**Six-axis industrial robot arm, 150 kg**

**Who needs it, and why**
- Car-body plants that run and repair their own robots. They need a floor-standing jointed arm for spot welding and handling, delivered with a tool changer and its supply lines.
- 150 a year. Middle price class: buyers compare prices, but a stopped line costs them more.

**Performance**
- Payload 150 kg, changer included, centred 240 mm beyond the flange and 270 mm off its axis, plus 50 kg on the forearm
- Reach 2,700 mm to the wrist centre; no dead sector round the base
- Wrist centre usable from 300 to 2,700 mm above the floor
- At least 90°/s on the three main axes and 150°/s on the wrist axes
- Wrist bends 90° either way with supply lines fitted
- Repeatability ±0.2 mm
- Three-shift duty

**Fits**
- Bed plate 1,400 mm square, centred on the turning axis, with eight M24 holes at x, y: (±515, ±120), (±250, −575), (±120, 515)
- Tool face ISO 9409-1-160-6-M10
- Existing cabinet with six drives, three-phase 400 V
- To the tool: cooling water flow and return, compressed air, one power cable
- At most 1,750 kg, for the plants' 2 t cranes

**Surroundings**
- Weld spatter, dust and splashing water: IP65. Hall up to 45 °C.

**Repair**
- An axis that runs into its end stop at full speed must not cost a main structural part.
- Any motor changed within one shift, with the robot on its bed plate.

**Our shop and suppliers**
- General and gear machining, sheet metal, welding, heat treatment, painting and assembly in house; foundries, forges, plastics moulders, extruders, electronics assemblers and the usual drive and hydraulics suppliers outside.

**Design reasoning**

**What 150 kg at 2.7 m asks of each joint**

I split the reach into a 350 mm shoulder offset, a 1,250 mm link arm and a 1,100 mm forearm set 55 mm above the elbow: 350 + 1,250 + 1,101 = 2,701 mm.

The load's centre lies 470 mm beyond the tilt axis and 270 mm aside, so its lever there is 542 mm. That is 1,472 N × 0.542 m = 800 N·m on A5, and the same on A4 with the wrist bent. A6 sees 1,472 × 0.27 = 400 N·m. At the elbow the lever is 1.60 m, or 2.4 kN·m; wrist and forearm load bring it to about 3.5, estimated. At the shoulder it is 2.85 m, or 4.2 kN·m before the arm has any weight of its own.

**Holding the arm up**

With the arm's weight and the 50 kg, the shoulder has to hold roughly 10.5 kN·m, estimated. A motor and reducer for that would work all day just to stand still. I balance the arm instead. A coil spring is the simple way, but for a pull that rises only from 34 to 39 kN over 221 mm it needs about 1.5 m of preload. A hydropneumatic cylinder does it in the space beside the column: 60 bore and 35 rod give 18.7 cm², and 207 bar pulls with 39 kN. On a lever of 171 mm that is 6.6 kN·m with the link arm level. A2 is left with just under 4 kN·m, estimated, against 4.2 rated.

At 45 °C after a fast move I expect 254 bar; a rupture disc opens at 330.

**Where the motors sit**

A parallel rod would let the A3 motor sit low, but it must stop short of its dead points, so it swings less than 180°, and it adds joints to maintain. A 27 kg motor at the elbow costs A2 only 27 × 9.81 × 1.25 = 330 N·m and gives 274° of swing.

For the wrist I do the opposite. Three 11 kg motors at the wrist would load A2 with about 0.8 kN·m. Behind the elbow they help to balance the forearm. The price is three concentric shafts, four toothed belts and three pairs of mitre gears.

**Six motors of two sizes**

Two sizes keep the buyer's spares short: 24 N·m for A1 to A3, 11 N·m for A4 to A6, each with brake and resolver. Sealed cycloidal reducers with their own main bearings carry the joints.

- A1 holds no weight. Its ratio is 5 × 37 = 185, for 3.6 kN·m rated and 9 peak. Against some 3,600 kg·m², estimated, the peak reaches 110°/s in about 0.8 s.
- A2 has ratio 211 and 4.2 kN·m; its reducer is rated at 7.
- A3 has ratio 221 and 4.2 kN·m against 3.5; reducer 4.4.
- A4 and A5 have ratio 121, and 1,100 and 1,050 N·m against 800 plus the wrist's own weight; reducers 1,400 and 1,200.
- A6 has ratio 81 and 680 N·m against 400; reducer 700.

**A hollow turning axis**

The A1 motor stands 198 mm off the axis and drives a spur wheel. This leaves a 110 mm bore for cables and water, which then twist gently instead of looping round the foot.

A fixed A1 stop with its buffers would take a wide sector out of the turn. A dog on the column therefore drags a loose ring 18° to one of two buffers, and the axis turns ±185°.

**Castings that suit 150 a year**

Base, column and link arm are ductile iron, sand-cast round cores. Weldments would need no patterns, but the link arm is a closed box that bows outward to let the forearm's rear swing past, and long welds there would carry every load reversal. The forearm, wrist body, tilting housing and wrist covers are A356: at equal wall thickness iron would weigh about 2.6 times as much, at the end of the lever. Die-casting tools would not pay at this volume.

Sand casting asks for draft, 3 mm or more on machined faces and room for cores. Boxes and brackets are laser-cut, and folded where needed. The drum round the base is spun, and the rear hood is rotation-moulded HDPE.

**A wrist that can be set and resealed**

Shafts of 45, 30 and 15 mm run inside each other at up to about 3,400 rpm, with thin bearings in rubber jackets between them. Five gear housings share one 80 mm bore size, and a ground shim under each flange sets its gear. The A4 and A5 motors sit on slides that tension their belts; eccentric rollers tighten the two wrist belts.

Reducers are filled and drained separately. The mitre gears run in closed oil rooms behind pressure-type seals.

**Stops that are thrown away**

Each main axis meets crush tubes that screw against cast abutments. By estimate A1 brings 6.6 kJ to a buffer of 90 kN × 84 mm = 7.6 kJ, and A3 2.1 kJ to one of 2.5. A2 brings up to 5.4 kJ, when it falls backward, to one of 5.8. A drive still pushing at peak torque over the whole stroke would add 2.6 kJ on A1, 2.5 on A2 and 2.1 on A3, more than is spare. A hatch in the drum gives access to the A1 buffers.

The link arm by itself could swing back to −146°, but the forearm clears the column at any A3 only as far as −126°. The rear A2 buffer gives 65 mm on a radius of 275, or 14°. It therefore stands where the link arm meets it at −112°, and A2 works back to −110°.

**Cables inside, supply lines outside**

Motor and resolver cables rise through A1. The motor cables are joined in a sealed terminal box in the column's rear wall, with a spare coil beside it; the resolver cables run past it uncut. Those for A3 to A6 go on through the link arm to distributors on the forearm. Water, air and the tool's cable wear faster, so they lie outside in one 82 mm hose. It is gripped on the column and at the flange, and slides through four guides of 90 bore between, so its loops can pass on their slack.

**Building and repairing it**

The column goes onto the base with the A1 reducer. Link arm and counterbalance follow, then the forearm built aside, and then the wrist with its two inner shafts. The A1, A2, A3 and A6 motors come off after four flange screws, with their keyed hubs; the arm must be propped before A2 or A3 loses its brake, and the tool before A4, A5 or A6 does. A prop won't hold A2 with the tool off: the level arm then needs at most 10.5 − 4.2 = 6.3 kN·m, and the cylinder's 6.6 lifts it. A lock bolt from link arm to column, still to be sized, must hold it both ways. The A4 and A5 motors need the rear motor plate taken off first.

**Check against the brief**

- Payload: static torque is inside the rating on every axis but A2, by estimate on A3. On A2 it isn't shown: the margin is only about 5 % on estimated weights, and gas 10 K colder takes 0.2 kN·m. The sum must be redone with weighed parts before release; if it fails, charge or ratio must change. The tilting moments on the reducers' bearings are to be checked with their maker, and motor temperature in three-shift duty is to be tested; gear and belt life in it is still to be worked out.
- Reach: met, 2,701 mm. Dead sector: none, 370° of turn.
- Height: met. The wrist centre gets up to 3,100 mm. Downward the joints allow 78 mm (A2 −20°, A3 110°), but with the tool level the changer's modules, up to 236 mm from its axis, can meet the floor first. The hose holder reaches further out and has to be turned up or aside there.
- Speeds: to be tested. The axes are laid out for 110, 110, 100, 170, 170 and 238°/s, for which the motors must turn at up to 3,870 rpm. The main motors' 5.5 kW at 24 N·m means 2,190 rpm, and the wrist motors' 2.5 kW at 11 N·m 2,170, so their maker must first confirm the torque left at top speed.
- Wrist bend with lines: met, ±100°, of which the A5 stops must leave at least 90°. The lines also keep the sum of A4 and A6 within 100° of 142°, and the hose is too short for A3 below about −30°, so it must be lengthened or the controller must hold A3 above that.
- Repeatability: to be tested. The A2 and A3 input splines have 0.2 mm of play each, which is 0.17 and 0.07 mm at the wrist centre when the load reverses. Together that is 0.24 mm from end to end, or ±0.12, which leaves ±0.08 for gears, reducers and control.
- Foot: met, 1,160 × 1,240 mm. The supply connections overhang the bed plate's front edge by about 0.3 m. Bed-plate holes, tool face (six M10 on 160 mm) and supply lines: met. The motors suit 400 V; whether the cabinet's drives give 20 A, 50 at peak, on A1 to A3 and 8 and 20 on A4 to A6 is to be asked of the plants.
- Mass: met by estimate. The budget is 1,315 kg; adding up the groups gives nearer 1,500 kg, to be weighed.
- IP65 and 45 °C: to be tested.
- End stops: not shown on A1 to A3, where the drives' cut-off must be worked out, or larger buffers drawn, before the crash test; missed on A5. A4 to A6 have no mechanical stop, only the controller's limits, so an overrun there can damage hose or wrist. A4 and A6 need a stop or a second, independent limit, still to be chosen. A5 needs a buffered stop each way between wrist body and tilting housing, whose place, stroke and force are still to be worked out; its buffer must be spent by 100°, as further on the hose holder can meet the forearm.
- Motor change in a shift: missed on A2 with the tool off, where the arm needs the lock bolt; its place, its size and its seats in both castings are still to be worked out. Otherwise to be tested; A4 and A5 are the slow ones.
- Price: not costed.

I also expect shrinkage in the column's A2 seats and the forearm's elbow ring, so the first castings are to be X-rayed there.

The model that follows still lacks the lock bolt, the A5 stops and a stop or second limit on A4 and A6. All of these hold up its release.

design.py (build123d, millimetres) builds the pieces and their assembly, and ends with product, the parts list, where each made piece names the folder of its shop programs. Its other words: bodies: what moves as one, the first standing still; joins: how the copies of a body hold; joints: a tree, each at 0 in the pose drawn; stops: copies that meet at the end of a range; loops: pins that close a linkage; couples: gears, screws, belts and cables; followers: pushed along until they touch; cables: drawn only; order: each copy with the way it comes from, and how far; show: about six seconds of the product at work; stands: false if it is held, hung or bolted down; mounted: what a wall, door or bench holds; pushed: stays until it is moved on; part_of: the larger machine; yearly: how many are made in a year; spec: the ratings, loads, sizes and flows of such a product; drives: what moves each axis; tools: tool points with their payload; tolerances: datums, sizes and fits that matter, by piece. Part 1 of 6:

FILE: design.py
"""Six-axis industrial robot, 150 kg payload, 2700 mm reach, with dress pack and tool changer."""
import math
from bisect import bisect
from collections import namedtuple
from functools import cache
from itertools import accumulate

from build123d import *

Bolts = namedtuple("Bolts", "d points grip length")
Key = namedtuple("Key", "w h length sunk")
Motor = namedtuple("Motor", "side length spigot shaft shaft_length key bolts")
Reducer = namedtuple("Reducer", "out nose flange spigot core race hub bore z_nose z_race z_flange z_seat z_end dowel case output")
Stop = namedtuple("Stop", "r angle way striker length lean")
Spline = namedtuple("Spline", "module teeth length play")
Dish = namedtuple("Dish", "floor depth centres r slope")


def ring(circle, count):
    """Evenly spaced points on a pitch circle, astride the x axis."""
    return [polar(circle / 2, 360 * (k + 0.5) / count) for k in range(count)]


def polar(r, angle, x=0, y=0):
    return x + r * math.cos(math.radians(angle)), y + r * math.sin(math.radians(angle))


def grid(w, h, x=0, y=0):
    return list(dict.fromkeys((x + i * w / 2, y + j * h / 2) for i, j in ((-1, -1), (1, -1), (1, 1), (-1, 1))))


# ---------------------------------------------------------------- axes and pose
SHOULDER_X, SHOULDER_Z = 350, 750
LINK_LENGTH, FOREARM_LENGTH, FOREARM_OFFSET, FLANGE_DISTANCE = 1250, 1100, 55, 230
A1, A2, A3, A4, A5, A6 = 20, -108, 94, 10, 35, 132
LIMITS = {"A1": (-185, 185), "A2": (-110, 0), "A3": (-119, 155), "A4": (-350, 350), "A5": (-125, 125), "A6": (-350, 350)}
# These are the ranges of each axis by itself. The forearm clears the column at any A3 as far as A2 -126, and the rear A2 buffer, met at -112, is spent before that.
# With the dress pack on the controller holds A5 to 100 either way, where the hose holder clears the forearm at every A4 and A6, and the sum of A4 and A6 to 100 either way of the pose.
MASTERING = {"A1": 105, "A2": -90, "A3": 90, "A4": 0, "A5": 0, "A6": 0}  # where each gauge cartridge stands over its notch
SHORT_PROBE, LONG_PROBE, PROBE_GAP, NOTCH_DEPTH, NOTCH_PIN = 20, 90, 2, 2, 30  # the gauge pushes the sprung probe across the gap into the notch

# ---------------------------------------------------------------- shop standards
STOCK, DRAFT, END_DRAFT, LEAD_IN, PILOT = 3, 2, 1.2, 0.5, 5
BEARING_FIT, PRESS, SHRINK_FIT = 0.01, 0.02, 0.05  # shrunk hubs and aluminium housings are warmed, pins go in chilled
SLIP_FIT, SEAT_PLAY = 0.06, 0.12  # in a small and in a large milled seat for a bought spigot
PITCH = {3: 0.5, 4: 0.7, 5: 0.8, 6: 1, 8: 1.25, 10: 1.5, 12: 1.75, 16: 2, 20: 2.5, 24: 3}
FINE_PITCH, SPOT_FACE, OIL_STUD = {8: 1, 12: 1.5, 16: 1.5, 22: 1.5, 32: 1.5}, 1.5, 12  # ISO 9974-1 oil ports, and an EN 60423 conduit thread
CLEARANCE = {3: 3.4, 4: 4.5, 5: 5.5, 6: 6.6, 8: 9, 10: 11, 12: 13.5, 16: 17.5, 20: 22, 24: 25}
HEAD = {3: (5.5, 2.5), 4: (7, 3), 5: (8.5, 4), 6: (10, 5), 8: (13, 6), 10: (16, 8), 12: (18, 10), 16: (24, 14), 20: (30, 17)}  # ISO 4762, grade 10.9, all set with thread locker
CIRCLIPS, CLIP_END = {15: (14.3, 1, 18.7), 20: (19, 1.2, 24), 30: (29, 1.5, 33.7), 40: (37.5, 1.75, 47)}, 3  # groove, thickness and outside by shaft: DIN 471, and a snap ring SW 30
BORE_CLIPS = {42: (44.5, 1.75, 37), 47: (49.5, 1.75, 41.5), 55: (58, 2, 49), 80: (83.5, 2.5, 72)}  # groove, thickness and inside by bore: DIN 472
WASHERS = {8: (8.4, 16, 1.6), 12: (13, 24, 2.5)}  # ISO 7089, 300 HV
CLINCH_NUTS = {4: (5.4, 7.9, 2), 6: (8.7, 11, 4)}  # shank, body, height
SET_SCREW = 6  # ISO 4026
HUB_FIT, HUB_LOCK_AT, HUB_LOCK_ANGLES = 0.03, 24, (90, 180)  # an F7 bore on a k6 motor shaft, and its two set screws from the key
EARTH_BOLT, BASE_EARTH, COLUMN_EARTH, LINK_EARTH = Bolts(6, [(0, 0)], 1.5, 16), -80, (-105, 492), (88, -400)
KEY_5, KEY_6, KEY_8, KEY_FLAT = Key(5, 5, 20, 3), Key(6, 6, 20, 3.5), Key(8, 7, 20, 4), Key(8, 5, 20, 2)  # DIN 6885
BAR_SHEET = 10  # the flat brackets of the dress pack
DOWEL_D, DOWEL_LENGTH, TOOL_DOWEL = 10, 20, 28  # ISO 2338
DIAMOND_LAND, DIAMOND_W, DIAMOND_FIT = 1.5, 7.8, 0.04  # beside a pilot or a round dowel, a pin bears on two lands only and yields 0.12 each way across them
TOOLING_HOLE = 8.5  # holds a casting on the machine table
BEARINGS = {"6204": (20, 47, 14), "6302": (15, 42, 13), "6006": (30, 55, 13), "6009": (45, 75, 16), "61916": (80, 110, 16), "22208": (40, 80, 28),
            "6702": (15, 21, 4), "6706": (30, 37, 4), "6008": (40, 68, 15)}
BEARINGS |= {f"{size} open": BEARINGS[size] for size in ("6204", "6006")}
SHAFT_SEAL, TUBE_SEAL, WRIST_SEAL, A6_SHAFT_SEAL, HAND_SEAL = (50, 72, 8), (120, 150, 12), (30, 40, 7), (15, 24, 5), (80, 100, 7)  # DIN 3760
# O-rings and lips go in over cones, and over a fitting sleeve where they pass key seats, grooves, flats or threads.
SEAL_LEAD, LONG_SEAL_LEAD, SEAL_LEAD_ANGLE = 4, 7, 20  # the long one on shafts from 50
O_RING_DEPTH, O_RING_WIDTH = 2.4, 4  # the groove for a cord of 3
POWER_D, WRIST_LEAD_D, RESOLVER_D, MEDIA_D = 13, 10, 6, 20

# ---------------------------------------------------------------- end stops
# Each buffer lies in the striker's way, against a cast abutment, and is renewed after a crash.
# A3 brings 1.5 kJ, or 2.1 kJ with the forearm's fall, to one of 2.5.
BUFFER_D, LONG_BUFFER, MIDDLE_BUFFER, SHORT_BUFFER, BUFFER_RISE, BUFFER_STUD = 50, 115, 90, 75, 30, (12, 14)
BUFFERS = {LONG_BUFFER: ("Long stop buffer", 90, 84, 560), MIDDLE_BUFFER: ("Stop buffer", 90, 65, 450), SHORT_BUFFER: ("Short stop buffer", 45, 55, 300)}  # kN, stroke, grams
ABUTMENT_L, ABUTMENT_W, ABUTMENT_H, OVERRUN = 40, 56, 58, 2
A2_STOP_R, A3_STOP_R, HORN_D, HORN_ROOT_D = 275, 265, 56, 100
# A dog under the column drags a ring on the pedestal to one of two buffers, so that A1 is stopped at 188 either way.
DOG_R, DOG_D, DOG_DEPTH, DOG_GAP, RING_TRAVEL = 350, 60, 68, 3, 18
RING_BORE, RING_D, RING_SHIFT, RING_THICK, RING_Z, RING_PLAY = 416, 480, 10, 20, 209, 0.6
TOOTH_W, LOBE_R, LOBE_D = 62, 286, 80
A1_STOPS = [Stop(LOBE_R, 180 + way * RING_TRAVEL, way, LOBE_D, LONG_BUFFER, 15) for way in (-1, 1)]
A2_STOPS = [Stop(A2_STOP_R, way * OVERRUN - limit, way, HORN_D, MIDDLE_BUFFER, 8) for limit, way in zip(LIMITS["A2"], (1, -1))]
A3_STOPS = [Stop(A3_STOP_R, way * OVERRUN + limit - 180, way, HORN_D, SHORT_BUFFER, 8) for limit, way in zip(LIMITS["A3"], (-1, 1))]

# ---------------------------------------------------------------- motors and reducers
MAIN_MOTOR = Motor(190, 430, 180, 32, 58, Key(10, 8, 36, 5), Bolts(12, ring(215, 4), 16, 35))
WRIST_MOTOR = Motor(130, 270, 110, 24, 50, Key(8, 7, 28, 4), Bolts(8, ring(145, 4), 14, 30))
WRIST_BOLT_POINTS = [polar(80, side + a) for side in (90, 270) for a in (-45, -15, 15, 45)]
REDUCERS = {  # diameters, then heights from the output face
    "A1": Reducer(400, 490, 580, 480, 380, 440, 170, 124, 15, 36, 100, 130, 150, 180, Bolts(12, ring(540, 24), 30, 50), Bolts(16, ring(300, 16), 35, 65)),
    "A2": Reducer(320, 390, 470, 370, 280, 336, 70, 0, 15, 46, 107, 135, 210, 140, Bolts(12, ring(436, 24), 28, 50), Bolts(20, ring(200, 16), 45, 80)),
    "A3": Reducer(310, 384, 460, 350, 270, 320, 70, 0, 50, 60, 70, 95, 160, 110, Bolts(10, ring(430, 32), 25, 45), Bolts(16, ring(274, 24), 40, 65)),
    "A4": Reducer(190, 224, 276, 210, 160, 192, 70, 44, 10, 22, 57, 75, 95, 75, Bolts(8, ring(250, 16), 18, 35), Bolts(12, WRIST_BOLT_POINTS, 145, 160)),
    "A5": Reducer(136, 164, 208, 160, 120, 144, 44, 0, 8, 14, 42, 55, 66, 56, Bolts(8, ring(188, 16), 13, 30), Bolts(10, ring(98, 12), 55, 80)),
    "A6": Reducer(128, 152, 186, 136, 100, 122, 44, 0, 8, 22, 45, 58, 78, 56, Bolts(6, ring(170, 16), 13, 25), Bolts(10, ring(76, 8), 13, 30)),
}
MOTOR_GAP, INPUT_D, INPUT_DEPTH, SLEEVE_GAP = 210, 30, 50, 12  # motor face to reducer on A2 and A3
FILLER_ANGLE, DRAIN_ANGLE, FLUSH_PLUGS = 315, 90, {8: 8, 16: 10}  # DIN 906: length by thread
A1_MODULE, A1_PINION_TEETH, A1_WHEEL_TEETH, A1_FACE = 3, 22, 110, 30
A1_WHEEL_BOLTS, A1_WHEEL_PILOT = Bolts(8, ring(150, 8), 18, 30), 132
PINION_BOLT = Bolts(12, [(0, 0)], 30, 50)  # in the motor shaft's tapped centre, DIN 332
INPUT_SPLINE, A6_SPLINE = Spline(1.5, 18, 45, 0.2), Spline(0.8, 17, 22, 0.03)  # hobbed at 20 degrees in place of DIN 5480's 30
HOB_NECK, HOB_RUN_OUT = 23, 20  # behind the input shaft's spline
A6_NECK, A6_RUN_OUT, A6_NECK_R = 11.4, 8, 2.5
MOTOR_PITCH = 180
GAUGE_R, A4_GAUGE_R, A5_GAUGE_R, A6_GAUGE_R = 178, 121, 100, 97  # of the probes
BEVEL_MODULE, BEVEL_TEETH, BEVEL_SPIRAL, BEVEL_TOE, BEVEL_BACK = 2.5, 28, 35, 28, 50
BEVEL_LEAD, BEVEL_ENTRY = 380, 10  # a spiral gear turns as it slides the last of its way into mesh
# A shim under the flange of its housing sets each mitre gear, and is ground to the thickness measured, 1.6 to 2.4.
# The gear on the A6 reducer lies between two packs, whose leaves are moved from one side to the other.
SHIM = 2
SHAFT_TOE = BEVEL_TOE - CLIP_END
PULLEY_TEETH, PULLEY_D, PULLEY_WIDTH, BELT_WIDTH = 40, 62.5, 30, 25  # HTD 5M
MOTOR_PULLEY_TEETH, MOTOR_PULLEY_D = 56, 88  # the belts of A4 and A5 run at 16 m/s
BELT_BACK, BELT_DIP, ROLLER_D, ROLLER_HUB, ROLLER_BOLT = 2, 14.5, 40, 28, Bolts(10, [(3, 0)], 19, 35)  # an eccentric roller tightens each wrist belt
MOTOR_SLIDE = (-9, 3)  # the A4 and A5 motors slide in to take their belts, and a draw screw pulls each out to tighten it
BELL_D, BELL_FLANGE, BELL_GAP, BELL_BOLTS = 80, 138, 3, Bolts(6, grid(112, 52), 8, 20)  # a bell on each slide bears the belt's pull just behind the pulley
BACKLASH = 0.15

# ---------------------------------------------------------------- base
FOOT_R, FOOT_UNDER, FOOT_TOP, PAD_TOP = 580, 28, 40, 45
SIDE_ANCHORS, EAR_ANCHORS, REAR_ANCHORS = grid(1030, 240), grid(500, 0, 0, -575), grid(240, 0, 0, 515)
ANCHORS = Bolts(24, SIDE_ANCHORS + EAR_ANCHORS + REAR_ANCHORS, PAD_TOP, PAD_TOP)
PAD_R, EAR_R = 34, 85
# Each anchor has a spoke under the foot and a rib above it, both from the pedestal; between the ribs the foot is open.
# The A1 seat tilts 0.2 mrad under 12 kN m, and 20 kN m in hard braking give less than 90 MPa.
ANCHOR_FOOT_D, SPOKE_W, SPOKE_UNDER = 84, (16, 52), 3  # the spoke's width at the sole and at the anchor
ANCHOR_RIB = [(35, 460, 15), (70, 457, 13), (180, 225, 8)]  # height, reach and thickness
FOOT_WINDOWS = [(180, 4), (45, 42), (0, 4), (-40, 32), (-90, 24)]  # heading and spread
FOOT_WINDOW_FROM, FOOT_WINDOW_TO, FOOT_WINDOW_R = 290, 375, 35
JACK_BOLTS = Bolts(12, grid(1044, 0, 0, -45), 0, 16)  # close the threads for the levelling screws
PEDESTAL_D, PEDESTAL_Z, PEDESTAL_WALL, SOLE_D, TUBE_SEAT, FACE_SEAL = 430, 215, 14, 464, 122, (136, 2.4)
SILL_Y, SILL_DEPTH, SILL_WIDTH, SILL_Z = -545, 124, 400, 130
DRUM_FOOT_R, DRUM_TOP_R, DRUM_HOLE, DRUM_Z, DRUM_HEIGHT, DRUM_SHEET, DRUM_BEND = 474, 442, 812, 390, 346, 2, 10
DRUM_WINDOW = (340, 200, 150)  # width, height, middle below the top
HATCH, HATCH_TURN, HATCH_LAP = (440, *DRUM_WINDOW[1:]), 180, 30  # opposite the window, for the A1 buffers and the stop ring
HATCH_BOLT, HATCH_BOLT_ANGLES = Bolts(6, [(0, 0)], 3, 12), (-26, 0, 26)
POST_D, POST_FOOT, POST_BOLTS = 16, 60, Bolts(6, ring(840, 4), DRUM_SHEET, 12)
FRAME_W, FRAME_H, FRAME_DEPTH, FRAME_Y, FRAME_SHEET, FRAME_BAR = 430, 256, 82, -562, 4, 34
FRAME_BOLTS, FRAME_FIXING = Bolts(8, grid(300, 0), FRAME_SHEET, 20), 46
FRAME_HOLES = grid(FRAME_W - 2 * FRAME_BAR, 206)
BOX_W, BOX_H, BOX_DEPTH, BOX_SHEET, BOX_Z = 136, 200, 90, 2, 246
WELD_GAP = 0.1  # round the two ends of each box, which are TIG-welded tight
BOX_BOLTS, BOX_SHIFT, BOX_PORT, BOX_PORT_D = Bolts(6, grid(0, 170), BOX_SHEET + FRAME_SHEET, 16), 22, -48, 50
POWER_ENTRY, RESOLVER_ENTRY, ENTRY_DEPTH = ring(28, 4), ring(22, 6), 8
LID_DEPTH, LID_BOLTS, SOCKET_Z = 24, Bolts(6, BOX_BOLTS.points, BOX_SHEET, 12), 40
SOCKET_BOLTS = Bolts(4, grid(32, 130), 4, 10)  # size 24 B housing
SURFACE_BOLTS, SURFACE_RISE, SURFACE_GLAND = Bolts(4, grid(45, 132), 4, 10), 28, (0, 95, 26)  # the same size as a closed housing with a gland
BOARD_W, BOARD_H, BOARD_RISE, BOARD_LIFT = 100, 100, 25, 10
BOARD_BOLTS = Bolts(3, grid(90, 90), 1.6, 6)
MEDIA_OUTLINE, MEDIA_SHEET, MEDIA_SKIRT = [(-136, -566), (-170, -730), (60, -960), (75, -945), (120, -566)], 5, 100
MEDIA_BOLTS = Bolts(8, grid(200, 0, -25, -585), MEDIA_SHEET, 20)
MEDIA_UNIONS, MEDIA_FILTER = [(-70, -785), (25, -880)], (45, -745)
UNION_STUD, HOSE_NUT, HOSE_END_LENGTH, NIPPLE = 28, 10, 40, 30  # ISO 8434-1, M16x1.5
A1_GAUGE_R, A1_GAUGE_ANGLE = 600, 150
NOTCH_POST_D, NOTCH_POST_STUD, NOTCH_POST_ANGLE = 25, 16, A1_GAUGE_ANGLE + MASTERING["A1"]

# ---------------------------------------------------------------- column
DISC_R, DISC_Z, DISC_THICK, RIM_HEIGHT, DOME_Z = 535, 400, 13, 30, 438
GEAR_ROOF = 421
A1_MOTOR_ANGLE, A1_MOTOR_Z = 210, 480
A1_MOTOR_AT = polar(A1_MODULE * (A1_PINION_TEETH + A1_WHEEL_TEETH) / 2, A1_MOTOR_ANGLE)
A1_WHEEL_Z = PEDESTAL_Z + REDUCERS["A1"].z_end + 10
WALL_PLAN = [(-500, 232, 38), (-500, -130, 38), (-470, -297, 38), (-408, -297, 38), (-408, 232, 38)]
WALL_TOP, WALL_LOW, WALL_BACK = 820, 755, -394
WINDOW = [(-212, 455), (120, 455), (48, 768), (-232, 718)]  # as seen from behind
WINDOW_R = 16
# The counterbalance twists the rear wall: its right pier is a closed box, and the window has a deep frame all round.
WALL_ROOM = [(-384, 252), (-522, 252), (-522, -130), (-489, -320), (-384, -320)]
PIER_ROOM = [(143, 414), (330, 414), (330, 680), (278, 680), (278, 806), (55, 806)]  # as seen from behind
WINDOW_ROOM, WINDOW_ROOM_DEPTH = [(-246, 414), (110, 414), (40, 765), (-20, 760), (-240, 740)], 85
HOSE_MOUTH = (90, 150, 235, 535)  # width, height and place in the pier's front
WINDOW_BOLTS = Bolts(6, [(-180, 485), (85, 485), (25, 730), (-195, 690)], BOX_SHEET, 12)
WINDOW_PORTS, PORT_D = [(-15, 515), (40, 560), (-15, 690)], 50
TERMINAL_AT, TERMINAL_BOX, TERMINAL_FIXING = (-164, 590), (76, 130, 90), 146
TERMINAL_GLANDS, GLAND_LENGTH = [(y, z) for y in (-45, -15, 15, 45) for z in (24, 54)], 22
TERMINAL_BOLTS = Bolts(6, grid(0, TERMINAL_FIXING, *TERMINAL_AT), 10 + BOX_SHEET, 20)
SIDE_PLATE_AT, SIDE_PLATE_SIZE = (-437, -340, 570), (104, 170)
SIDE_PLATE_BOLTS, SIDE_UNIONS = Bolts(6, grid(84, 150), 3, 12), [(0, -44), (0, 0), (0, 44)]
TOWER = [(405, 95, 610, -150, 105, 5), (560, 95, 605, -146, 101, 5), (750, 100, 598, -142, 97, 5), (900, 125, 565, -138, 93, 4.5),
         (1020, 175, 510, -132, 86, 3.5), (1090, 225, 465, -118, 66, 3), (1128, 280, 420, -90, 30, 2.5)]  # z, x from and to, y from and to, fullness
TOWER_WALL, TOWER_FACE, TOWER_PAD = 10, -165, (350, -30, 1160)
RIB = [(-385, 405), (150, 405), (230, 985), (60, 895), (-110, 828), (-385, 752)]
RIB_Y, RIB_ROOT, RIB_TIP = 84, 29, 8
RIB_BLEND = [(-400, 50), (-270, 14)]  # x and half width where it spreads into the rear wall
EYE_BOLT_AT = (-490, -15)
TOWER_EYE = (330, -136, 1130)  # the line between the two eyes passes over the centre of mass
TOOLING_LEG, LEG_LENGTH = (-454, 266, 700), 85  # props the casting on the machine table and is milled off last
PIVOT_X, PIVOT_Z, PIVOT_BOSS_D, PIVOT_FACE = -470, 745, 144, -384
DECK_Z, DECK_BOLTS = 440, Bolts(10, [(70, -440), (200, -420)], BAR_SHEET, 25)
HARNESS_AT = (70, -335)
HARNESS_BOLTS = Bolts(10, grid(0, 70, *HARNESS_AT), 5, 25)

# ---------------------------------------------------------------- link arm
LINK = [(-70, -400, -312, 160), (40, -520, -306, 188), (160, -620, -312, 186), (300, -695, -350, 174), (480, -740, -380, 162), (620, -738, -384, 154), (780, -708, -360, 150),
        (930, -652, -300, 148), (1040, -575, -230, 150), (1130, -470, -200, 158), (1220, -375, -196, 170), (1310, -312, -200, 160)]  # station, y from and to, half width
LINK_FULLNESS, LINK_WALL = 6, 10
SHOULDER_HUB_D, SHOULDER_RECESS_D, ELBOW_HUB_D, ELBOW_RECESS_D, ELBOW_DISH_D = 390, 266, 360, 328, 220
ELBOW_HUB_Y = (-190, -310)
HORN_RIB = [(-200, -300), (-200, -385), (-40, -440), (40, -440), (200, -385), (200, -300)]  # inside, behind the A2 horn
HUB_DISH_D = 130
MOUTH_LOW, MOUTH_HIGH, MOUTH_Y, MOUTH_D = 215, 1038, -455, 90
ENTRY_AT, ENTRY_D = (-490, 135), 86  # the harness goes in through the front wall
LUG_X, LUG_Z, LUG_D, LUG_Y = -180, 20, 110, (-466, -570)
EYE_RECESS, EYE_RECESS_R, LUG_FILLET, ROOT_FILLET = [(-288, -240), (-20, -240), (-20, -20), (-172, 122), (-210, 250), (-288, 250)], 42, 14, 40
# The lug stands on a solid haunch that runs to the hub and tapers into the rear wall: 110 MPa at most, and 77 either way over the stroke.
LUG_HAUNCH = [(-260, 40), (-105, 40), (-105, 140), (-157, 182), (-168, 300), (-260, 300)]  # x and station
LUG_POCKET, LUG_POCKET_X, LUG_POCKET_R = grid(54, 160, -522, 156), -168, 22  # cores out the lug beyond its root
# The rear wall is dished for rod and manifold of the counterbalance, so that it stays clear of them over the whole stroke of the A2 buffer.
ROD_DISH, MANIFOLD_DISH = Dish(-172, 20, grid(0, 150, -430, 185), 10, 35), Dish(-149, 45, grid(120, 30, -402, 308), 24, 55)
LINK_PAD_Y, LINK_PAD_Z = -745, 500
LINK_PAD_BOLTS = Bolts(10, grid(0, 110), BAR_SHEET, 25)
SPARE_HOLES, SPARE_HOLES_Y = grid(54, 0, 0, 675), -732
GLAND_BOLTS = Bolts(6, ring(124, 4), 10, 20)

# ---------------------------------------------------------------- counterbalance
# Charged to 180 bar where it is shortest (A2 at -96), with 3.6 l of nitrogen. With the link arm level, 221 of stroke have pushed in 0.41 l of oil:
# 207 bar, 39 kN and 6.6 kN m at rest; 228 bar after a fast move, and 254 bar and 47 kN after one at 45 C, which is 77 % of the rupture disc.
# That leaves A2 under 4 kN m in every pose, with the rated load and 50 kg on the forearm.
BALANCER_Y = -430
BORE_D, ROD_D, BARREL_D = 60, 35, 75
BARREL_FROM, BARREL_TO, MANIFOLD_FROM, MANIFOLD_THICK = 76, 450, 440, 60
REAR_EYE_R, REAR_EYE_W, ROD_EYE_R, ROD_EYE_W, ROD_EYE_NECK = 72, 80, 52, 40, 90
PISTON_LENGTH, ROD_LENGTH, ROD_STUD, OIL_WAY = 60, 400, 24, 25
# Piston and eye are drawn to 280 N m, about 58 kN, on thread locker, and a set screw locks each.
ROD_NECK, ROD_FLATS, ROD_RELIEF, LOCK_AT = (33, 17), 27, (19.6, 5), 12
SPANNER_HOLES = (grid(40, 0), 8, 10)  # in the piston's back
VENT_D, VENT_AT = 3, 20
PISTON_SEAL, ROD_SEAL, SEAL_PLAY = (50, 28, 8), (43, 4, 7), 0.7  # grooves to ISO 5597 as diameter, from, width
GUIDE_BANDS = [(57, z, 9.7) for z in (12, 44)]
GALLERY = (64, 26)  # the seals pass the ports in a wider bore
THRUST_RING_D, THRUST_GAP, EYE_SHOULDER = 140, 0.3, 70  # the ring lets the cylinder roll by a quarter of a degree
EYE_CAP, EYE_PLUG = 12, 40
ACCUMULATOR_IN, ACCUMULATOR_SPAN, ACCUMULATOR_D, ACCUMULATOR_LENGTH = 140, 250, 165, 270
MANIFOLD_R, MANIFOLD_BAR = 58, 64
HEAD_BOLTS = Bolts(8, ring(84, 8), 14, 30)
PIN_D, PIN_LENGTH, PIN_CLIP = 40, 150, 152.1
LUG_PIN_D, LUG_PIN_HEAD, LUG_PIN_SHOULDER = 50, 55, 124  # the pull swings round the lug's pin, so it is thicker up to its bearing
PULLER_THREAD = (20, 25)  # in each pin's head; drawing it takes about 135 kN
PIN_SEAT, LUG_PIN_SEAT = (d + BEARING_FIT - SHRINK_FIT for d in (PIN_D, LUG_PIN_D))

# ---------------------------------------------------------------- forearm
FOREARM = [(-370, -240, 350, 124, 6), (-260, -238, 346, 124, 6), (-130, -205, 285, 124, 5), (20, -165, 245, 124, 4), (200, -120, 212, 126, 3),
           (380, -84, 194, 133, 2.2), (480, -83, 193, 138, 2), (575, -83, 193, 138, 2)]  # x, z from and to, half width, fullness
FOREARM_WALL, FOREARM_REAR, FOREARM_NOSE, NOSE_D = 11, -385, 600, 280
ELBOW_FACE, BULKHEAD = -140, (-253, -228)
REAR_FLANGE = [(75, 245, 52), (0, 250, 52), (-75, 245, 52), (-75, -245, 52), (0, -250, 52), (75, -245, 52)]
PLATE_THICK = 20
PLATE_BOLTS, PLATE_DOWELS = Bolts(8, grid(224, 180) + grid(224, 480), PLATE_THICK, 35), grid(224, 0)
SLIDE_W, SLIDE_H, SLIDE_ROOM, DRAW_REACH = 184, 164, (196, 544), 300
SLIDE_BOLTS, DRAW_BOLT = Bolts(8, grid(160, 80), PLATE_THICK + WASHERS[8][2], 35), Bolts(8, [(0, 0)], 0, 55)
ARM_PADS, ARM_PAD_SIZE, ARM_PAD_BOLTS = [(-310, 360), (290, 230)], (100, 140), Bolts(8, grid(76, 112), 5, 20)  # x and z of the seats for a load on the forearm
PAD_LUG = (80, 44, 20)  # on the front seat; holds the casting for its first cut and is then milled off
HOOD = [(-335, 220, 45), (-700, 20, 212), (-735, -160, 198), (-560, -268, 85), (-335, -200, 45)]
HOOD_HOLE = [(-440, 80, 40), (-560, -15, 88), (-560, -140, 95), (-440, -170, 40)]
HOOD_WIDTH, HOOD_WALL, HOOD_EDGE, HOOD_BUSH = 150, 6, 16, 12
HOOD_BOLTS = Bolts(8, [(-345, z) for z in (-170, -50, 90, 210)], HOOD_WALL + 2, 25)
ARM_BRACKET_BOLTS = Bolts(10, [(-365, 190), (-330, 170)], BAR_SHEET, 25)
JUNCTION_AT, DISTRIBUTOR_AT = (320, 100), (-345, -90)
A3_DISTRIBUTOR_AT, BULKHEAD_WAY, CABLE_WAY = (250, 70), (-72, -35), 28
GUARD_D, GUARD_LENGTH = 32, 45  # leads the cables past the A4 belt
SHAFT_TUBE, TUBE_PLAY, TUBE_RING = (60, 56, -235, 576), 0.1, (9, 12)  # stands still round the wrist shafts; the ring's seat and thickness
TIES, TIE_ANGLE, TIE_BAND, BUNDLE_D = (190, 50, -90), 130, (7.6, 1.4), 26  # strap the wrist motors' cables to that tube
JUNCTION_BOLTS, DISTRIBUTOR_BOLTS = Bolts(6, grid(76, 76), 10, 20), Bolts(6, grid(0, 130), 10, 20)
A4_TUBE, A5_TUBE, A6_ROD = (45, 39, -276, 655), (30, 23, -330.5, 746.5), (15, 0, -352, 861)  # outside, bore, from, to
# Thin bearings in bonded rubber jackets steady each inner shaft in the tube round it: the three run at 3400 rpm, and would whirl only above 6000.
STEADIES, STEADY_LAND, JACKET = {"A5": ("6706", [200], "A4"), "A6": ("6702", [50, 450], "A5")}, 10, 1.2
A5_PULLEY_X, A4_PULLEY_X = -326, -293

# ---------------------------------------------------------------- wrist
WRIST_REAR = FOREARM_NOSE + REDUCERS["A4"].z_seat - FOREARM_LENGTH
WRIST_BLOCK = [(-424, 103, 103, 2), (-390, 106, 103, 2.5), (-330, 110, 102, 3.5), (-250, 110, 100, 4)]  # x, half width, half height, fullness
BLOCK_FRONT, CHEEK_IN, CHEEK_OUT, PULLEY_Y = -240, 97, 124, 152
A5_CROSS_X, A6_CROSS_X = -330, -310
LEFT_COVER, RIGHT_COVER = [(0, 0, 126), (A5_CROSS_X, 0, 84)], [(55, -52, 48), (55, 52, 48), (-368, 38, 46), (-368, -38, 46)]
COVER_DEPTH, COVER_WALL, COVER_RIM, COVER_SLOPE = 70, 5, 14, 8  # the floor stands 4 clear of the shaft ends
COVER_FLANGE, COVER_SEAT_D = 8, 10  # spot-faced under each screw head
LEFT_COVER_BOLTS = Bolts(5, [polar(119, a) for a in (-90, -30, 30, 90)] + grid(0, 198, -165) + [polar(77, a, A5_CROSS_X) for a in (110, 180, 250)], COVER_FLANGE - SPOT_FACE, 20)
RIGHT_COVER_BOLTS = Bolts(5, grid(0, 70, 96) + grid(0, 185, 45) + grid(0, 175, -90) + grid(0, 165, -225) + grid(0, 155, -360) + [(-407, 0)], COVER_FLANGE - SPOT_FACE, 20)
CARTRIDGE_D, CARTRIDGE_FLANGE, CARTRIDGE_FROM, CARTRIDGE_BOLTS = 80, 116, 52, Bolts(6, ring(100, 4), 10 + SHIM, 25)  # also for bearing cap and bearing sleeve
SPIGOT_PLAY = 0.03  # 80 f7: each gear housing slides by hand into its bore, and the cartridge on the A5 axis on through its 61916
CROSS_BEARING, A5_BEARING, A6_BEARING = 57, 61, 55  # from each gear's apex to the bearing that locates it
CAP_DEPTH, SLEEVE_DEPTH, SLEEVE_SUNK, O_RING_SUNK, FLOAT = 18, 22, 19, 12, 1.5
END_SEAL = (42, 7)  # shuts the bearing cap
HAND_BARREL_D, HAND_HALF, HAND_FRONT = 160, 87, 140
PIVOT_SPACER_D, PIVOT_PLAY = 86, 0.3  # a sleeve keeps the floating bearing of A5 from walking to the right cheek
FLANGE_D, FLANGE_PILOT, FLANGE_CIRCLE = 200, 100, 160  # ISO 9409-1-160-6-M10
CHANGER_PILOT = 8  # in the flange, beyond the hose holder
TOOL_BOLTS = Bolts(10, [polar(FLANGE_CIRCLE / 2, 30 + 60 * k) for k in range(6)], 28, 45)

# ---------------------------------------------------------------- dress pack
HOSE_D, HARNESS_D = 82, 66
BRACKET_SHEET, CLAMP_RISE, CLAMP_LENGTH = 8, 72, 130
CLAMP_BOLTS = Bolts(8, grid(0, 140), 12, 20)
# The hose is clamped on the column and at the flange. On link arm and forearm it slides, so that its loops pass their slack on and the return spring can draw it back.
CLAMP_BORE, GUIDE_BORE = HOSE_D + 1, HOSE_D + 8
COLUMN_CLAMPS = [(65, -567, -20), (265, -640, -20)]  # x, y and heading on their bracket
LINK_CLAMPS = [(75, 465, 162), (-335, 600, 162)]
ARM_CLAMPS = [(-295, 296, 58), (-45, 466, 0)]
HOLDER_REACH, HOLDER_LEG = 370, 110


# ================================================================ sketches and features
ADD, CUT = Mode.ADD, Mode.SUBTRACT
WAYS = {"+X": (1, 0, 0), "-X": (-1, 0, 0), "+Y": (0, 1, 0), "-Y": (0, -1, 0), "+Z": (0, 0, 1), "-Z": (0, 0, -1)}
Facing = namedtuple("Facing", "plane circles open stock", defaults=(0, STOCK))
Seat = namedtuple("Seat", "plane d depth open", defaults=(0,))
Holes = namedtuple("Holes", "plane points d depth tap tap_depth pitch ream flat", defaults=(0, 0, 0, False, False))
Spigot = namedtuple("Spigot", "plane d depth")
Groove = namedtuple("Groove", "plane d start width")
SealLead = namedtuple("SealLead", "plane d")
Notch = namedtuple("Notch", "plane length")
Turning = namedtuple("Turning", "outside inside grooves recesses cones coves", defaults=((),) * 5)
Folding = namedtuple("Folding", "corners sheet flanges relief", defaults=(0,))


def face_at(way, x=0, y=0, z=0):
    """A work plane through a point, looking that way."""
    return Plane((x, y, z), (0, 1, 0) if "X" in way else (1, 0, 0), WAYS[way])


def disc(d, x=0, y=0):
    return Face(Wire.make_circle(d / 2, Plane((x, y, 0))))


def outline(points, r=0):
    face = Face(Wire.make_polygon([(x, y, 0) for x, y in points]))
    face = face if face.normal_at().Z > 0 else Face(Wire.make_polygon([(x, y, 0) for x, y in points[::-1]]))
    return face.fillet_2d(r, face.vertices()) if r else face


def hexagon(flats):
    return outline(ring(flats / math.cos(math.pi / 6), 6))


def hull(circles, grow=0):
    """The face inside a band laid anticlockwise round circles (x, y, r)."""
    circles = [(x, y, r + grow) for x, y, r in circles]
    if len(circles) == 1:
        return disc(2 * circles[0][2], *circles[0][:2])
    pairs = list(zip(circles, circles[1:] + circles[:1]))
    normals = [math.degrees(math.atan2(b[1] - a[1], b[0] - a[0]) - math.acos((a[2] - b[2]) / math.dist(a[:2], b[:2]))) for a, b in pairs]
    edges = []
    for (a, b), before, after in zip(pairs, normals[-1:] + normals, normals):
        arc = [polar(a[2], t, *a[:2]) for t in (before, before + (after - before) % 360 / 2, after)]
        edges += [Edge.make_three_point_arc(*arc), Edge.make_line(arc[2], polar(b[2], after, *b[:2]))]
    return Face(Wire(edges))


def rounds(points, r):
    return [(x, y, r) for x, y in points]


def inset(points, by):
    """A convex anticlockwise outline with each side moved inward."""
    ways = [(Vector(b) - Vector(a)).normalized() for a, b in zip(points, points[1:] + points[:1])]
    normals = [Vector(-w.Y, w.X) for w in ways]
    return [tuple(Vector(p) + (m + n) * (by / (1 + m.dot(n))))[:2] for p, m, n in zip(points, normals[-1:] + normals, normals)]


def pad(sketch, plane, height, taper=0, mode=ADD):
    return extrude(plane * sketch, height, dir=plane.z_dir, taper=taper, mode=mode)


def spin(profile, plane=Plane.XY, mode=ADD):
    """Revolves (radius, height) points about the plane's normal."""
    return revolve(plane * (Plane.XZ * outline(profile)), Axis(plane.origin, plane.z_dir), mode=mode)


def steps(sizes, start=0, inside=False, lead=LEAD_IN, cones=()):
    """(radius, height) points along steps (diameter, up to), with a lead-in on each outer corner; at the heights in cones it is a seal's cone."""
    way, points, slope = -1 if inside else 1, [], math.tan(math.radians(SEAL_LEAD_ANGLE))
    for k, (d, end) in enumerate(sizes):
        for z, side in ((start, -1), (end, 1)):
            step = way * (d - sizes[k + side][0]) / 2 if 0 <= k + side < len(sizes) else d
            cone = min(step, slope * (SEAL_LEAD if d < 50 else LONG_SEAL_LEAD))
            across, along = (cone, cone / slope) if z in cones else (lead, lead)
            points += [(d / 2, z - side * along), (d / 2 - way * across, z)][::side] if d and lead and step > lead else [(d / 2, z)]
        start = end
    return list(dict.fromkeys(points))


def turn(outside, inside=(), grooves=(), recesses=(), cones=(), coves=(), start=0, plane=Plane.XY, lead=LEAD_IN, mode=ADD):
    """A stepped round body; grooves and round-bottomed coves outside and recesses in the bore are (root diameter, from, width)."""
    spin(steps(outside, start, lead=lead, cones=cones) + steps(inside or [(0, outside[-1][1])], start, True, lead)[::-1], plane, mode)
    for root, z, width in grooves:
        spin(grid(20, width, root / 2 + 10, z + width / 2), plane, CUT)
    for root, z, width in recesses:
        pad(disc(root), plane.offset(z), width, mode=CUT)
    for root, z, width in coves:
        cove = hull(rounds(grid(20, 0, (root + width) / 2 + 10, z + width / 2), width / 2))
        revolve(plane * (Plane.XZ * cove), Axis(plane.origin, plane.z_dir), mode=CUT)


def clear(plane, bolts, depth=None):
    return Holes(plane, bolts.points, CLEARANCE[bolts.d], depth or bolts.grip + 1)


def tapped(plane, bolts, through=0, pitches=PITCH):
    pitch = pitches[bolts.d]
    thread = math.ceil((through or bolts.length - bolts.grip) + 2 * pitch)
    return Holes(plane, bolts.points, round(bolts.d - pitch, 2), math.ceil(thread + 2 * pitch), bolts.d, thread, pitch)


def port(plane, d, depth, points=((0, 0),), drilled=0, pitches=PITCH):
    """Tapped holes for plugs, studs and fittings."""
    holes = tapped(plane, Bolts(d, list(points), 0, depth), pitches=pitches)
    return holes._replace(depth=drilled or holes.depth)


def spot_face(plane, d, points=((0, 0),), depth=SPOT_FACE):
    """A flat seat that lies in the plane."""
    return Holes(plane.offset(depth), list(points), d, depth, flat=True)


def oil_port(plane, d, drilled, points=((0, 0),)):
    """A fine thread under a seat for its sealing ring."""
    return [spot_face(plane, d + 7, points, 2 * SPOT_FACE), port(plane, d, OIL_STUD, points, drilled, FINE_PITCH)]


def gauge_hole(plane, drilled, sunk=4):
    """The seat and thread of a gauge cartridge, and the way for its probe."""
    return [spot_face(plane, 20, depth=sunk), port(plane, 8, 10, drilled=drilled)]


def dowelled(plane, points):
    return Holes(plane, points, DOWEL_D, DOWEL_LENGTH / 2 + 1, ream=True)


def machine(*features):
    """Cuts faces, seats and spigots with their lead-in, grooves in seats, notches, and hole patterns."""
    drills = []
    for f in features:
        if isinstance(f, Facing):
            pad(hull(f.circles), f.plane, f.stock + 6, mode=CUT)
        elif isinstance(f, Seat):
            spin([(0, -f.depth), (f.d / 2, -f.depth), (f.d / 2, -LEAD_IN), (f.d / 2 + 2 * LEAD_IN, LEAD_IN), (0, LEAD_IN)], f.plane, CUT)
        elif isinstance(f, Spigot):
            spin([(f.d / 2 + 18, -f.depth), (f.d / 2, -f.depth), (f.d / 2, -LEAD_IN), (f.d / 2 - 2 * LEAD_IN, LEAD_IN), (f.d / 2 + 18, LEAD_IN)], f.plane, CUT)
        elif isinstance(f, Groove):
            pad(disc(f.d), f.plane.offset(f.start), f.width, mode=CUT)
        elif isinstance(f, SealLead):
            spin([(0, 0), (0, -SEAL_LEAD), *seal_cone(f.d)], f.plane, CUT)
        elif isinstance(f, Notch):
            vee = [(0, -NOTCH_DEPTH), (NOTCH_DEPTH + 1, 1), (-NOTCH_DEPTH - 1, 1)]
            pad(outline(vee), Plane(f.plane.origin, f.plane.y_dir, f.plane.x_dir), f.length, mode=CUT)
            spin([*vee[:2], (0, 1)], f.plane, CUT)
        else:
            wall = [(f.d / 2, -f.tap_depth), (f.tap / 2, -f.tap_depth), (f.tap / 2, 1)] if f.tap else [(f.d / 2, 1)]
            drill = Solid.revolve(Plane.XZ * outline([(0, 1), (0, -f.depth), (f.d / 2, -f.depth), *wall]), 360, Axis.Z)
            drills += [f.plane.location * Pos(x, y) * drill for x, y in f.points]
    if drills:
        add(drills, mode=CUT)


def seal_cone(d):
    """(radius, height) from the bore out to its mouth."""
    return [(d / 2, -SEAL_LEAD), (d / 2 + SEAL_LEAD * math.tan(math.radians(SEAL_LEAD_ANGLE)), 0)]


def pierce(points, d, plane=Plane.XY, depth=100):
    add([plane.location * Pos(x, y) * Solid.make_cylinder(d / 2, depth) for x, y in points], mode=CUT)


def bearing_seat(size, tight=PRESS):
    """Diameter and depth of the bore for an outer ring."""
    _, d, width = BEARINGS[size]
    return d - tight, width


def sliding_seat(size):
    """For an outer ring that floats, or that a circlip holds against a shoulder."""
    return bearing_seat(size, -BEARING_FIT)


def sealed_seat(plane, d, depth, cored):
    """A bore that takes a spigot with its O-ring."""
    return [Seat(plane, d, depth, cored), SealLead(plane, d)]


def seal_groove(d, z):
    return d - 2 * O_RING_DEPTH, z, O_RING_WIDTH


def clip_groove(d, face, way=1, sizes=CIRCLIPS):
    """The groove of a circlip that bears on a face, from above it or from below."""
    root, thick, _ = sizes[d]
    width = round(thick + 0.1, 2)
    return root, min(face, face + way * width), width


def roller_centre(span):
    """From the cross shaft's pulley."""
    dip = math.radians(BELT_DIP)
    return span / 2, ((PULLEY_D + ROLLER_D) / 2 + BELT_BACK) / math.cos(dip) - span / 2 * math.tan(dip)


def key_outline(key, tight=0):
    return hull(rounds(grid(0, key.length - key.w), (key.w - tight) / 2))


def key_seat(key, d, z):
    pad(key_outline(key, PRESS), face_at("+X", d / 2 - key.sunk, 0, z), key.h, mode=CUT)


def keyway_top(key, d):
    return d / 2 + key.h - key.sunk + 0.3


def keyway(key, d, start, end):
    top = keyway_top(key, d)
    pad(outline(grid(top, key.w, top / 2)), Plane.XY.offset(start), end - start, mode=CUT)


def involute(module, teeth, count, backlash=BACKLASH):
    """(radius, half angle of the tooth) from root to tip."""
    pitch, pressure = module * teeth / 2, math.radians(20)
    base, root, tip = pitch * math.cos(pressure), pitch - 1.25 * module, pitch + module
    half = (math.pi * module / 2 - backlash) / (2 * pitch) + math.tan(pressure) - pressure
    radii = [max(base, root) + (tip - max(base, root)) * k / (count - 1) for k in range(count)]
    return [(r, math.degrees(half - math.tan(math.acos(base / r)) + math.acos(base / r))) for r in radii]


def toothed(module, teeth, start, end):
    """A spur gear's body, with a tooth on +x."""
    flank, root, step = involute(module, teeth, 5), module * (teeth / 2 - 1.25), 360 / teeth
    near, far = [polar(r, a) for r, a in flank], [polar(r, step - a) for r, a in flank]
    floor = [near[0], *([polar(root, flank[0][1]), polar(root, step - flank[0][1])] if root < flank[0][0] else []), far[0]]
    edges = [Edge.make_line(polar(flank[-1][0], -flank[-1][1]), near[-1]), Edge.make_spline([Vector(p) for p in near[::-1]]),
             *[Edge.make_line(a, b) for a, b in zip(floor, floor[1:])], Edge.make_spline([Vector(p) for p in far])]
    pad(Face(Wire([Rot(0, 0, k * step) * edge for k in range(teeth) for edge in edges])), Plane.XY.offset(start), end - start)


def spline_points(spline, play=0):
    """Round all the teeth."""
    flank = involute(spline.module, spline.teeth, 4, play)
    flank = [(spline.module * (spline.teeth / 2 - 1.25), flank[0][1]), *flank]
    return [polar(r, 360 * k / spline.teeth + side * a) for k in range(spline.teeth) for side in (-1, 1) for r, a in flank[::-side]]


def splined(spline, start):
    """Cuts the gaps between a shaft's teeth."""
    gaps = disc(spline.module * (spline.teeth + 4)) - outline(spline_points(spline, spline.play))
    pad(gaps, Plane.XY.offset(start), spline.length, mode=CUT)


def spline_bore(spline):
    return round(spline.module * (spline.teeth - 1.2), 1)


def splined_hub(spline, start, end):
    pad(outline(spline_points(spline)), Plane.XY.offset(start), end - start, mode=CUT)


def flange_plane(folding, side):
    """At the start of a side: x outward, y up, z back along the side; and the side's length."""
    a, b = Vector(folding.corners[side]), Vector(folding.corners[(side + 1) % len(folding.corners)])
    along = (b - a).normalized()
    relief = folding.relief * (side % 2)
    return Plane(a + along * relief, (along.Y, -along.X, 0), -along), (b - a).length - 2 * relief

def fold(folding):
    """A flat with square flanges (side, straight length; up if positive), bent on one thickness, or on one and a half from 6 mm up."""
    t = folding.sheet
    pad(outline(folding.corners), Plane.XY, t)
    for side, length in folding.flanges:
        plane, span = flange_plane(folding, side)
        r, way = bend_radius(t), math.copysign(1, length)
        centre = t + r if length > 0 else -r
        arcs = [[polar(radius, way * a, 0, centre) for a in (-90, -45, 0)] for radius in (r, r + t)]
        leg = [arcs[0][2], (r, centre + length), (r + t, centre + length), arcs[1][2]]
        edges = [Edge.make_three_point_arc(*arc) for arc in arcs] + [Edge.make_line(p, q) for p, q in [*zip(leg, leg[1:]), (arcs[0][0], arcs[1][0])]]
        pad(Face(Wire(edges)), plane.offset(t - span), span - 2 * t)


def bend_radius(sheet):
    return sheet if sheet < 6 else 1.5 * sheet


def tray(corners, sheet, depth, relief=0):
    return Folding(inset(corners, 2 * sheet), sheet, [(side, depth - 2 * sheet) for side in (0, 2, 1, 3)], relief)


def section(x, y0, y1, z0, z1, n):
    """A rounded outline across X; n 2 is an ellipse, 6 nearly square. Both halves lean in from the middle by the draft."""
    y, half, mid, edges = (y0 + y1) / 2, (y1 - y0) / 2, (z0 + z1) / 2, []
    for high in (z1 - mid, z0 - mid):
        lean = math.tan(math.radians(DRAFT)) * abs(high)
        turns = [k * math.pi / 400 for k in range(401)]
        rise = [abs(math.sin(t)) ** (2 / n) if 0 < k < 400 else 0 for k, t in enumerate(turns)]
        fine = [Vector(x, y + (half - lean * r) * math.copysign(abs(math.cos(t)) ** (2 / n), math.cos(t)), mid + high * r) for t, r in zip(turns, rise)]
        run = [0, *accumulate((b - a).length for a, b in zip(fine, fine[1:]))]
        spots = [(bisect(run, s := run[-1] * k / 12) - 1, s) for k in range(1, 12)]
        points = [fine[0], *(fine[i] + (fine[i + 1] - fine[i]) * ((s - run[i]) / (run[i + 1] - run[i])) for i, s in spots), fine[-1]]
        ways = [Vector(0, -lean, way * high).normalized() * (run[-1] / 12) for way in (1, -1)]
        edges.append(Edge.make_spline(points, ways, parameters=list(range(13)), scale=False))
    return Wire(edges)


def even(rows, count=20):
    """Rows at even steps, on curves through the given ones that never overshoot them."""
    gaps = [math.hypot(b[0] - a[0], max(abs(v - u) for u, v in zip(a[1:5], b[1:5]))) for a, b in zip(rows, rows[1:])]
    rates = [[(v - u) / h for u, v in zip(a, b)] for a, b, h in zip(rows, rows[1:], gaps)]
    slopes = [rates[0], *([2 * p * q / (p + q) if p * q > 0 else 0 for p, q in zip(a, b)] for a, b in zip(rates, rates[1:])), rates[-1]]
    out = []
    for i in range(count):
        s, k = i * sum(gaps) / (count - 1), 0
        while k < len(gaps) - 1 and s > gaps[k]:
            s, k = s - gaps[k], k + 1
        t, h = s / gaps[k], gaps[k]
        out.append([(1 + 2 * t) * (1 - t) ** 2 * a + t * (1 - t) ** 2 * h * p + t * t * (3 - 2 * t) * b + t * t * (t - 1) * h * q
                    for a, b, p, q in zip(rows[k], rows[k + 1], slopes[k], slopes[k + 1])])
    return out


def body(rows, at=Plane.XY, wall=0):
    """A smooth solid through rows (x, y0, y1, z0, z1, n); with a wall, the room inside it."""
    near = [(rows[max(k - 1, 0)], rows[min(k + 1, len(rows) - 1)]) for k in range(len(rows))]
    rows = [(r[0], *(r[i] + wall * math.hypot(1, (b[i] - a[i]) / (b[0] - a[0])) * (1 if i % 2 else -1) for i in range(1, 5)), r[5]) for r, (a, b) in zip(rows, near)]
    return Solid.make_loft([at * section(*r) for r in even(rows)])


def lying(profile, plane, pull="+Z"):
    """A round body of (radius, height) points that lies in the parting: both its ends rise to a ridge there, for draft."""
    (r0, start), (r1, end), slope = profile[0], profile[-1], math.tan(math.radians(END_DRAFT))
    reach = max(r for r, _ in profile) + 1
    roof = [(x, z + way * slope * (r - abs(x))) for r, z, way in ((r0, start, -1), (r1, end, 1)) for x in (way * reach, 0, -way * reach)]
    across = Plane(plane.origin, WAYS[pull], Vector(WAYS[pull]).cross(plane.z_dir))
    with BuildPart() as round_body:
        spin([(0, start - 8), (r0, start - 8), *profile[1:-1], (r1, end + 8), (0, end + 8)], plane)
        pad(outline(roof), across.offset(-reach), 2 * reach, mode=Mode.INTERSECT)
    add(round_body.part)


def boss(d, plane, length, pull="+Z"):
    lying([(d / 2, 0), (d / 2, length)], plane, pull)


def motor_seat(plane, motor, stock=STOCK):
    """Face, spigot recess and screw holes for a main motor."""
    return [Facing(plane, [(0, 0, 138)], 50, stock), Seat(plane, motor.spigot + SEAT_PLAY, PILOT, 50), tapped(plane, motor.bolts)]


def seal_seat(plane):
    return [Seat(plane.offset(-PILOT), SHAFT_SEAL[1], 21, 50), Seat(plane.offset(-PILOT - 21), 62, 14, 50)]


def output_seat(plane, reducer, cored=0, depth=PILOT):
    """Pilot recess and dowel hole for a reducer's output, whose face lies in the plane."""
    return [Seat(plane.offset(depth), reducer.out + SEAT_PLAY * (reducer.out > 150), depth, cored), dowelled(plane, [(reducer.dowel, 0)])]


def stop_face(stop):
    """Where a buffer bears on its abutment, looking at the striker."""
    heading = stop.angle + stop.way * (90 + stop.lean)
    return Plane((*polar(stop.striker / 2 + stop.length, heading, *polar(stop.r, stop.angle)), BUFFER_RISE), (0, 0, 1), (*polar(-1, heading), 0))


def behind(stop, along=ABUTMENT_L / 2, inward=0):
    """A point in plan, measured from an abutment's face."""
    return tuple(stop_face(stop).from_local_coords((0, stop.way * inward, -along)))[:2]


def abutments(plane, stops):
    for stop in stops:
        pad(outline([behind(stop, *p) for p in grid(ABUTMENT_L + STOCK, ABUTMENT_W, (ABUTMENT_L - STOCK) / 2)], 6), plane, ABUTMENT_H, END_DRAFT)


def abutment_faces(plane, stops):
    return [Facing(plane, rounds([behind(stop, *p) for p in grid(0, ABUTMENT_W, -10)], 10), 0, ABUTMENT_H) for stop in stops]


def buffer_holes(plane, stops):
    return [port(Plane(plane.location * stop_face(stop).location), *BUFFER_STUD) for stop in stops]


# ================================================================ castings
R1, R2, R3, R4, R5, R6 = REDUCERS.values()


def casting(skin, *rooms):
    with BuildPart() as blank:
        add(skin)
        for room in rooms:
            add(room, mode=CUT)
    return blank.part


# ---------------------------------------------------------------- base
A1_STOP_PLANE = face_at("+Z", z=RING_Z + RING_THICK / 2 - BUFFER_RISE)


def foot_outline():
    return [*rounds(EAR_ANCHORS, EAR_R), (0, 0, FOOT_R)]


def anchor_pads(grow=0):
    a, b, c, d = SIDE_ANCHORS
    return [rounds(points, PAD_R + grow) for points in ([a, d], [b, c], REAR_ANCHORS, EAR_ANCHORS[:1], EAR_ANCHORS[1:])]


@cache
def base_skin():
    up, down = face_at("+Z", z=FOOT_UNDER), face_at("-Z", z=FOOT_UNDER)
    flipped = lambda circles: [(x, -y, r) for x, y, r in circles[::-1]]
    with BuildPart() as skin:
        pad(hull(flipped(foot_outline())), down, 20, DRAFT)
        pad(hull(foot_outline(), -13), face_at("+Z", z=FOOT_UNDER - 20), 20, 8, CUT)
        pad(hull(foot_outline()), up, FOOT_TOP - FOOT_UNDER, 25)
        for heading, spread in FOOT_WINDOWS:
            corners = [polar(r, side * spread / 2 - heading) for r, side in ((FOOT_WINDOW_FROM, -1), (FOOT_WINDOW_TO, -1), (FOOT_WINDOW_TO, 1), (FOOT_WINDOW_FROM, 1))]
            pad(hull(rounds(corners, FOOT_WINDOW_R)), face_at("-Z", z=FOOT_TOP), FOOT_TOP - FOOT_UNDER, 5, CUT)
        for circles in anchor_pads():
            pad(hull(circles), up, PAD_TOP + STOCK - FOOT_UNDER, DRAFT)
        for x, y in ANCHORS.points:
            pad(disc(ANCHOR_FOOT_D, x, -y), down, FOOT_UNDER + STOCK, 5)
        pad(disc(SOLE_D), down, FOOT_UNDER + STOCK, 5)
        pad(disc(PEDESTAL_D + 14), up, PEDESTAL_Z + PILOT + STOCK - FOOT_UNDER, DRAFT)
        rib = Solid.make_loft([(face_at("+Z", z=z) * outline(grid(end - 205, thick, (end + 205) / 2))).outer_wire() for z, end, thick in ANCHOR_RIB], True)
        for x, y in ANCHORS.points:
            heading = math.degrees(math.atan2(y, x))
            pad(hull([(*polar(SOLE_D / 2 - 10, -heading), SPOKE_W[0] / 2), (x, -y, SPOKE_W[1] / 2)]), down, FOOT_UNDER - SPOKE_UNDER, 5)
            add(Rot(0, 0, heading) * rib)
        for stop in A1_STOPS:  # a web ties each abutment to foot and pedestal
            pad(outline([behind(stop, *p) for p in grid(56, 132, 20, 32)], 10), up, A1_STOP_PLANE.origin.Z + STOCK - FOOT_UNDER, END_DRAFT)
        with BuildPart():
            abutments(A1_STOP_PLANE, A1_STOPS)
            pad(disc(2 * (DOG_R - DOG_GAP) - DOG_D), A1_STOP_PLANE, ABUTMENT_H, END_DRAFT, Mode.INTERSECT)
        for x, y in POST_BOLTS.points:
            pad(disc(34, x, y), up, POST_FOOT + STOCK - FOOT_UNDER, DRAFT)
        pad(outline(grid(SILL_WIDTH, SILL_DEPTH, 0, SILL_Y), 16), up, SILL_Z + STOCK - FOOT_UNDER, DRAFT)
    return skin.part


@cache
def base_rooms():
    inner, roof = PEDESTAL_D / 2 - PEDESTAL_WALL, PEDESTAL_Z - R1.output.grip - STOCK
    with BuildPart() as pedestal:
        spin([(0, -40), (inner + 2, -40), (inner + 5, FOOT_UNDER), (inner, roof - 12), (inner - 12, roof), (56, roof), (54, 260), (0, 260)])
        pad(outline(grid(150, 105, 0, 105), 30), face_at("-Y", y=-150), 110)
    with BuildPart() as sill:
        sketch = outline(grid(SILL_WIDTH - 26, SILL_DEPTH - 26), 10)
        pad(sketch, face_at("+Z", 0, SILL_Y, FOOT_UNDER), SILL_Z - FOOT_UNDER - 16, DRAFT)
        pad(sketch, face_at("-Z", 0, SILL_Y, FOOT_UNDER), 68, DRAFT)
    return pedestal.part, sill.part


def base_cuts():
    top, under = face_at("+Z", z=PEDESTAL_Z), face_at("-Z", z=PEDESTAL_Z - R1.output.grip)
    sill = face_at("+Z", z=SILL_Z)
    return {
        "tooling": [Holes(face_at("+Z", z=FOOT_TOP), [polar(435, a) for a in (25, 155, 205, 335)], TOOLING_HOLE, 14)],
        "feet": [Facing(face_at("-Z", x, y), [(0, 0, 46)]) for x, y in ANCHORS.points] + [Facing(face_at("-Z"), [(0, 0, SOLE_D / 2 + 2)], 400), Facing(under, [(0, 0, 170)], 100)],
        "top": [Facing(top.offset(PILOT), [(0, 0, 222)], 100, 4), *output_seat(top, R1, 100), Seat(top, TUBE_SEAT, R1.output.grip + 1, 100), Seat(top, *FACE_SEAL, 100), clear(top, R1.output),
                tapped(face_at("+Z", BASE_EARTH, FRAME_Y + FRAME_FIXING, SILL_Z), EARTH_BOLT, 16),
                Facing(sill, rounds(grid(SILL_WIDTH - 30, SILL_DEPTH - 30, 0, SILL_Y), 20)), tapped(face_at("+Z", 0, FRAME_Y + FRAME_FIXING, SILL_Z), FRAME_BOLTS), tapped(sill, MEDIA_BOLTS, 16),
                *[Facing(face_at("+Z", z=PAD_TOP), circles) for circles in anchor_pads(3)],
                *[Facing(face_at("+Z", x, y, POST_FOOT), [(0, 0, 20)]) for x, y in POST_BOLTS.points],
                Spigot(top.offset(PILOT), RING_BORE, PEDESTAL_Z + PILOT - RING_Z), *abutment_faces(A1_STOP_PLANE, A1_STOPS)],
        "jig": [clear(face_at("+Z", z=PAD_TOP), ANCHORS), tapped(face_at("+Z", z=PAD_TOP), JACK_BOLTS, 18), *buffer_holes(A1_STOP_PLANE, A1_STOPS),
                port(sill, NOTCH_POST_STUD, 18, [polar(A1_GAUGE_R, NOTCH_POST_ANGLE)]), port(face_at("+Z", z=POST_FOOT), 10, 14, POST_BOLTS.points)],
    }


def all_of(cuts):
    return [feature for features in cuts.values() for feature in features]


def make_base():
    with BuildPart() as base:
        add(casting(base_skin(), *base_rooms()))
        machine(*all_of(base_cuts()))
    return base.part


# ---------------------------------------------------------------- column
UPRIGHT = Plane((0, 0, 0), (0, 0, 1), (0, 1, 0))
BEHIND = Plane((WALL_BACK, 0, 0), (0, -1, 0), (-1, 0, 0))
A2_MOTOR_Y = TOWER_FACE - R2.z_seat + R2.z_end + MOTOR_GAP
COLUMN_SEAT = PEDESTAL_Z + R1.z_seat
A1_GAUGE_AT = polar(A1_GAUGE_R, A1_GAUGE_ANGLE)
A1_GAUGE = face_at("+Z", *A1_GAUGE_AT, DISC_Z + DISC_THICK)
A1_OIL_PLUGS = [face_at("+Z", -80, 185, DOME_Z - SPOT_FACE), face_at("-Y", 0, 3 - R1.flange / 2, COLUMN_SEAT + 24)]  # filler and drain of the spur gears' oil bath


def shoulder(way, y):
    return face_at(way, SHOULDER_X, y, SHOULDER_Z)
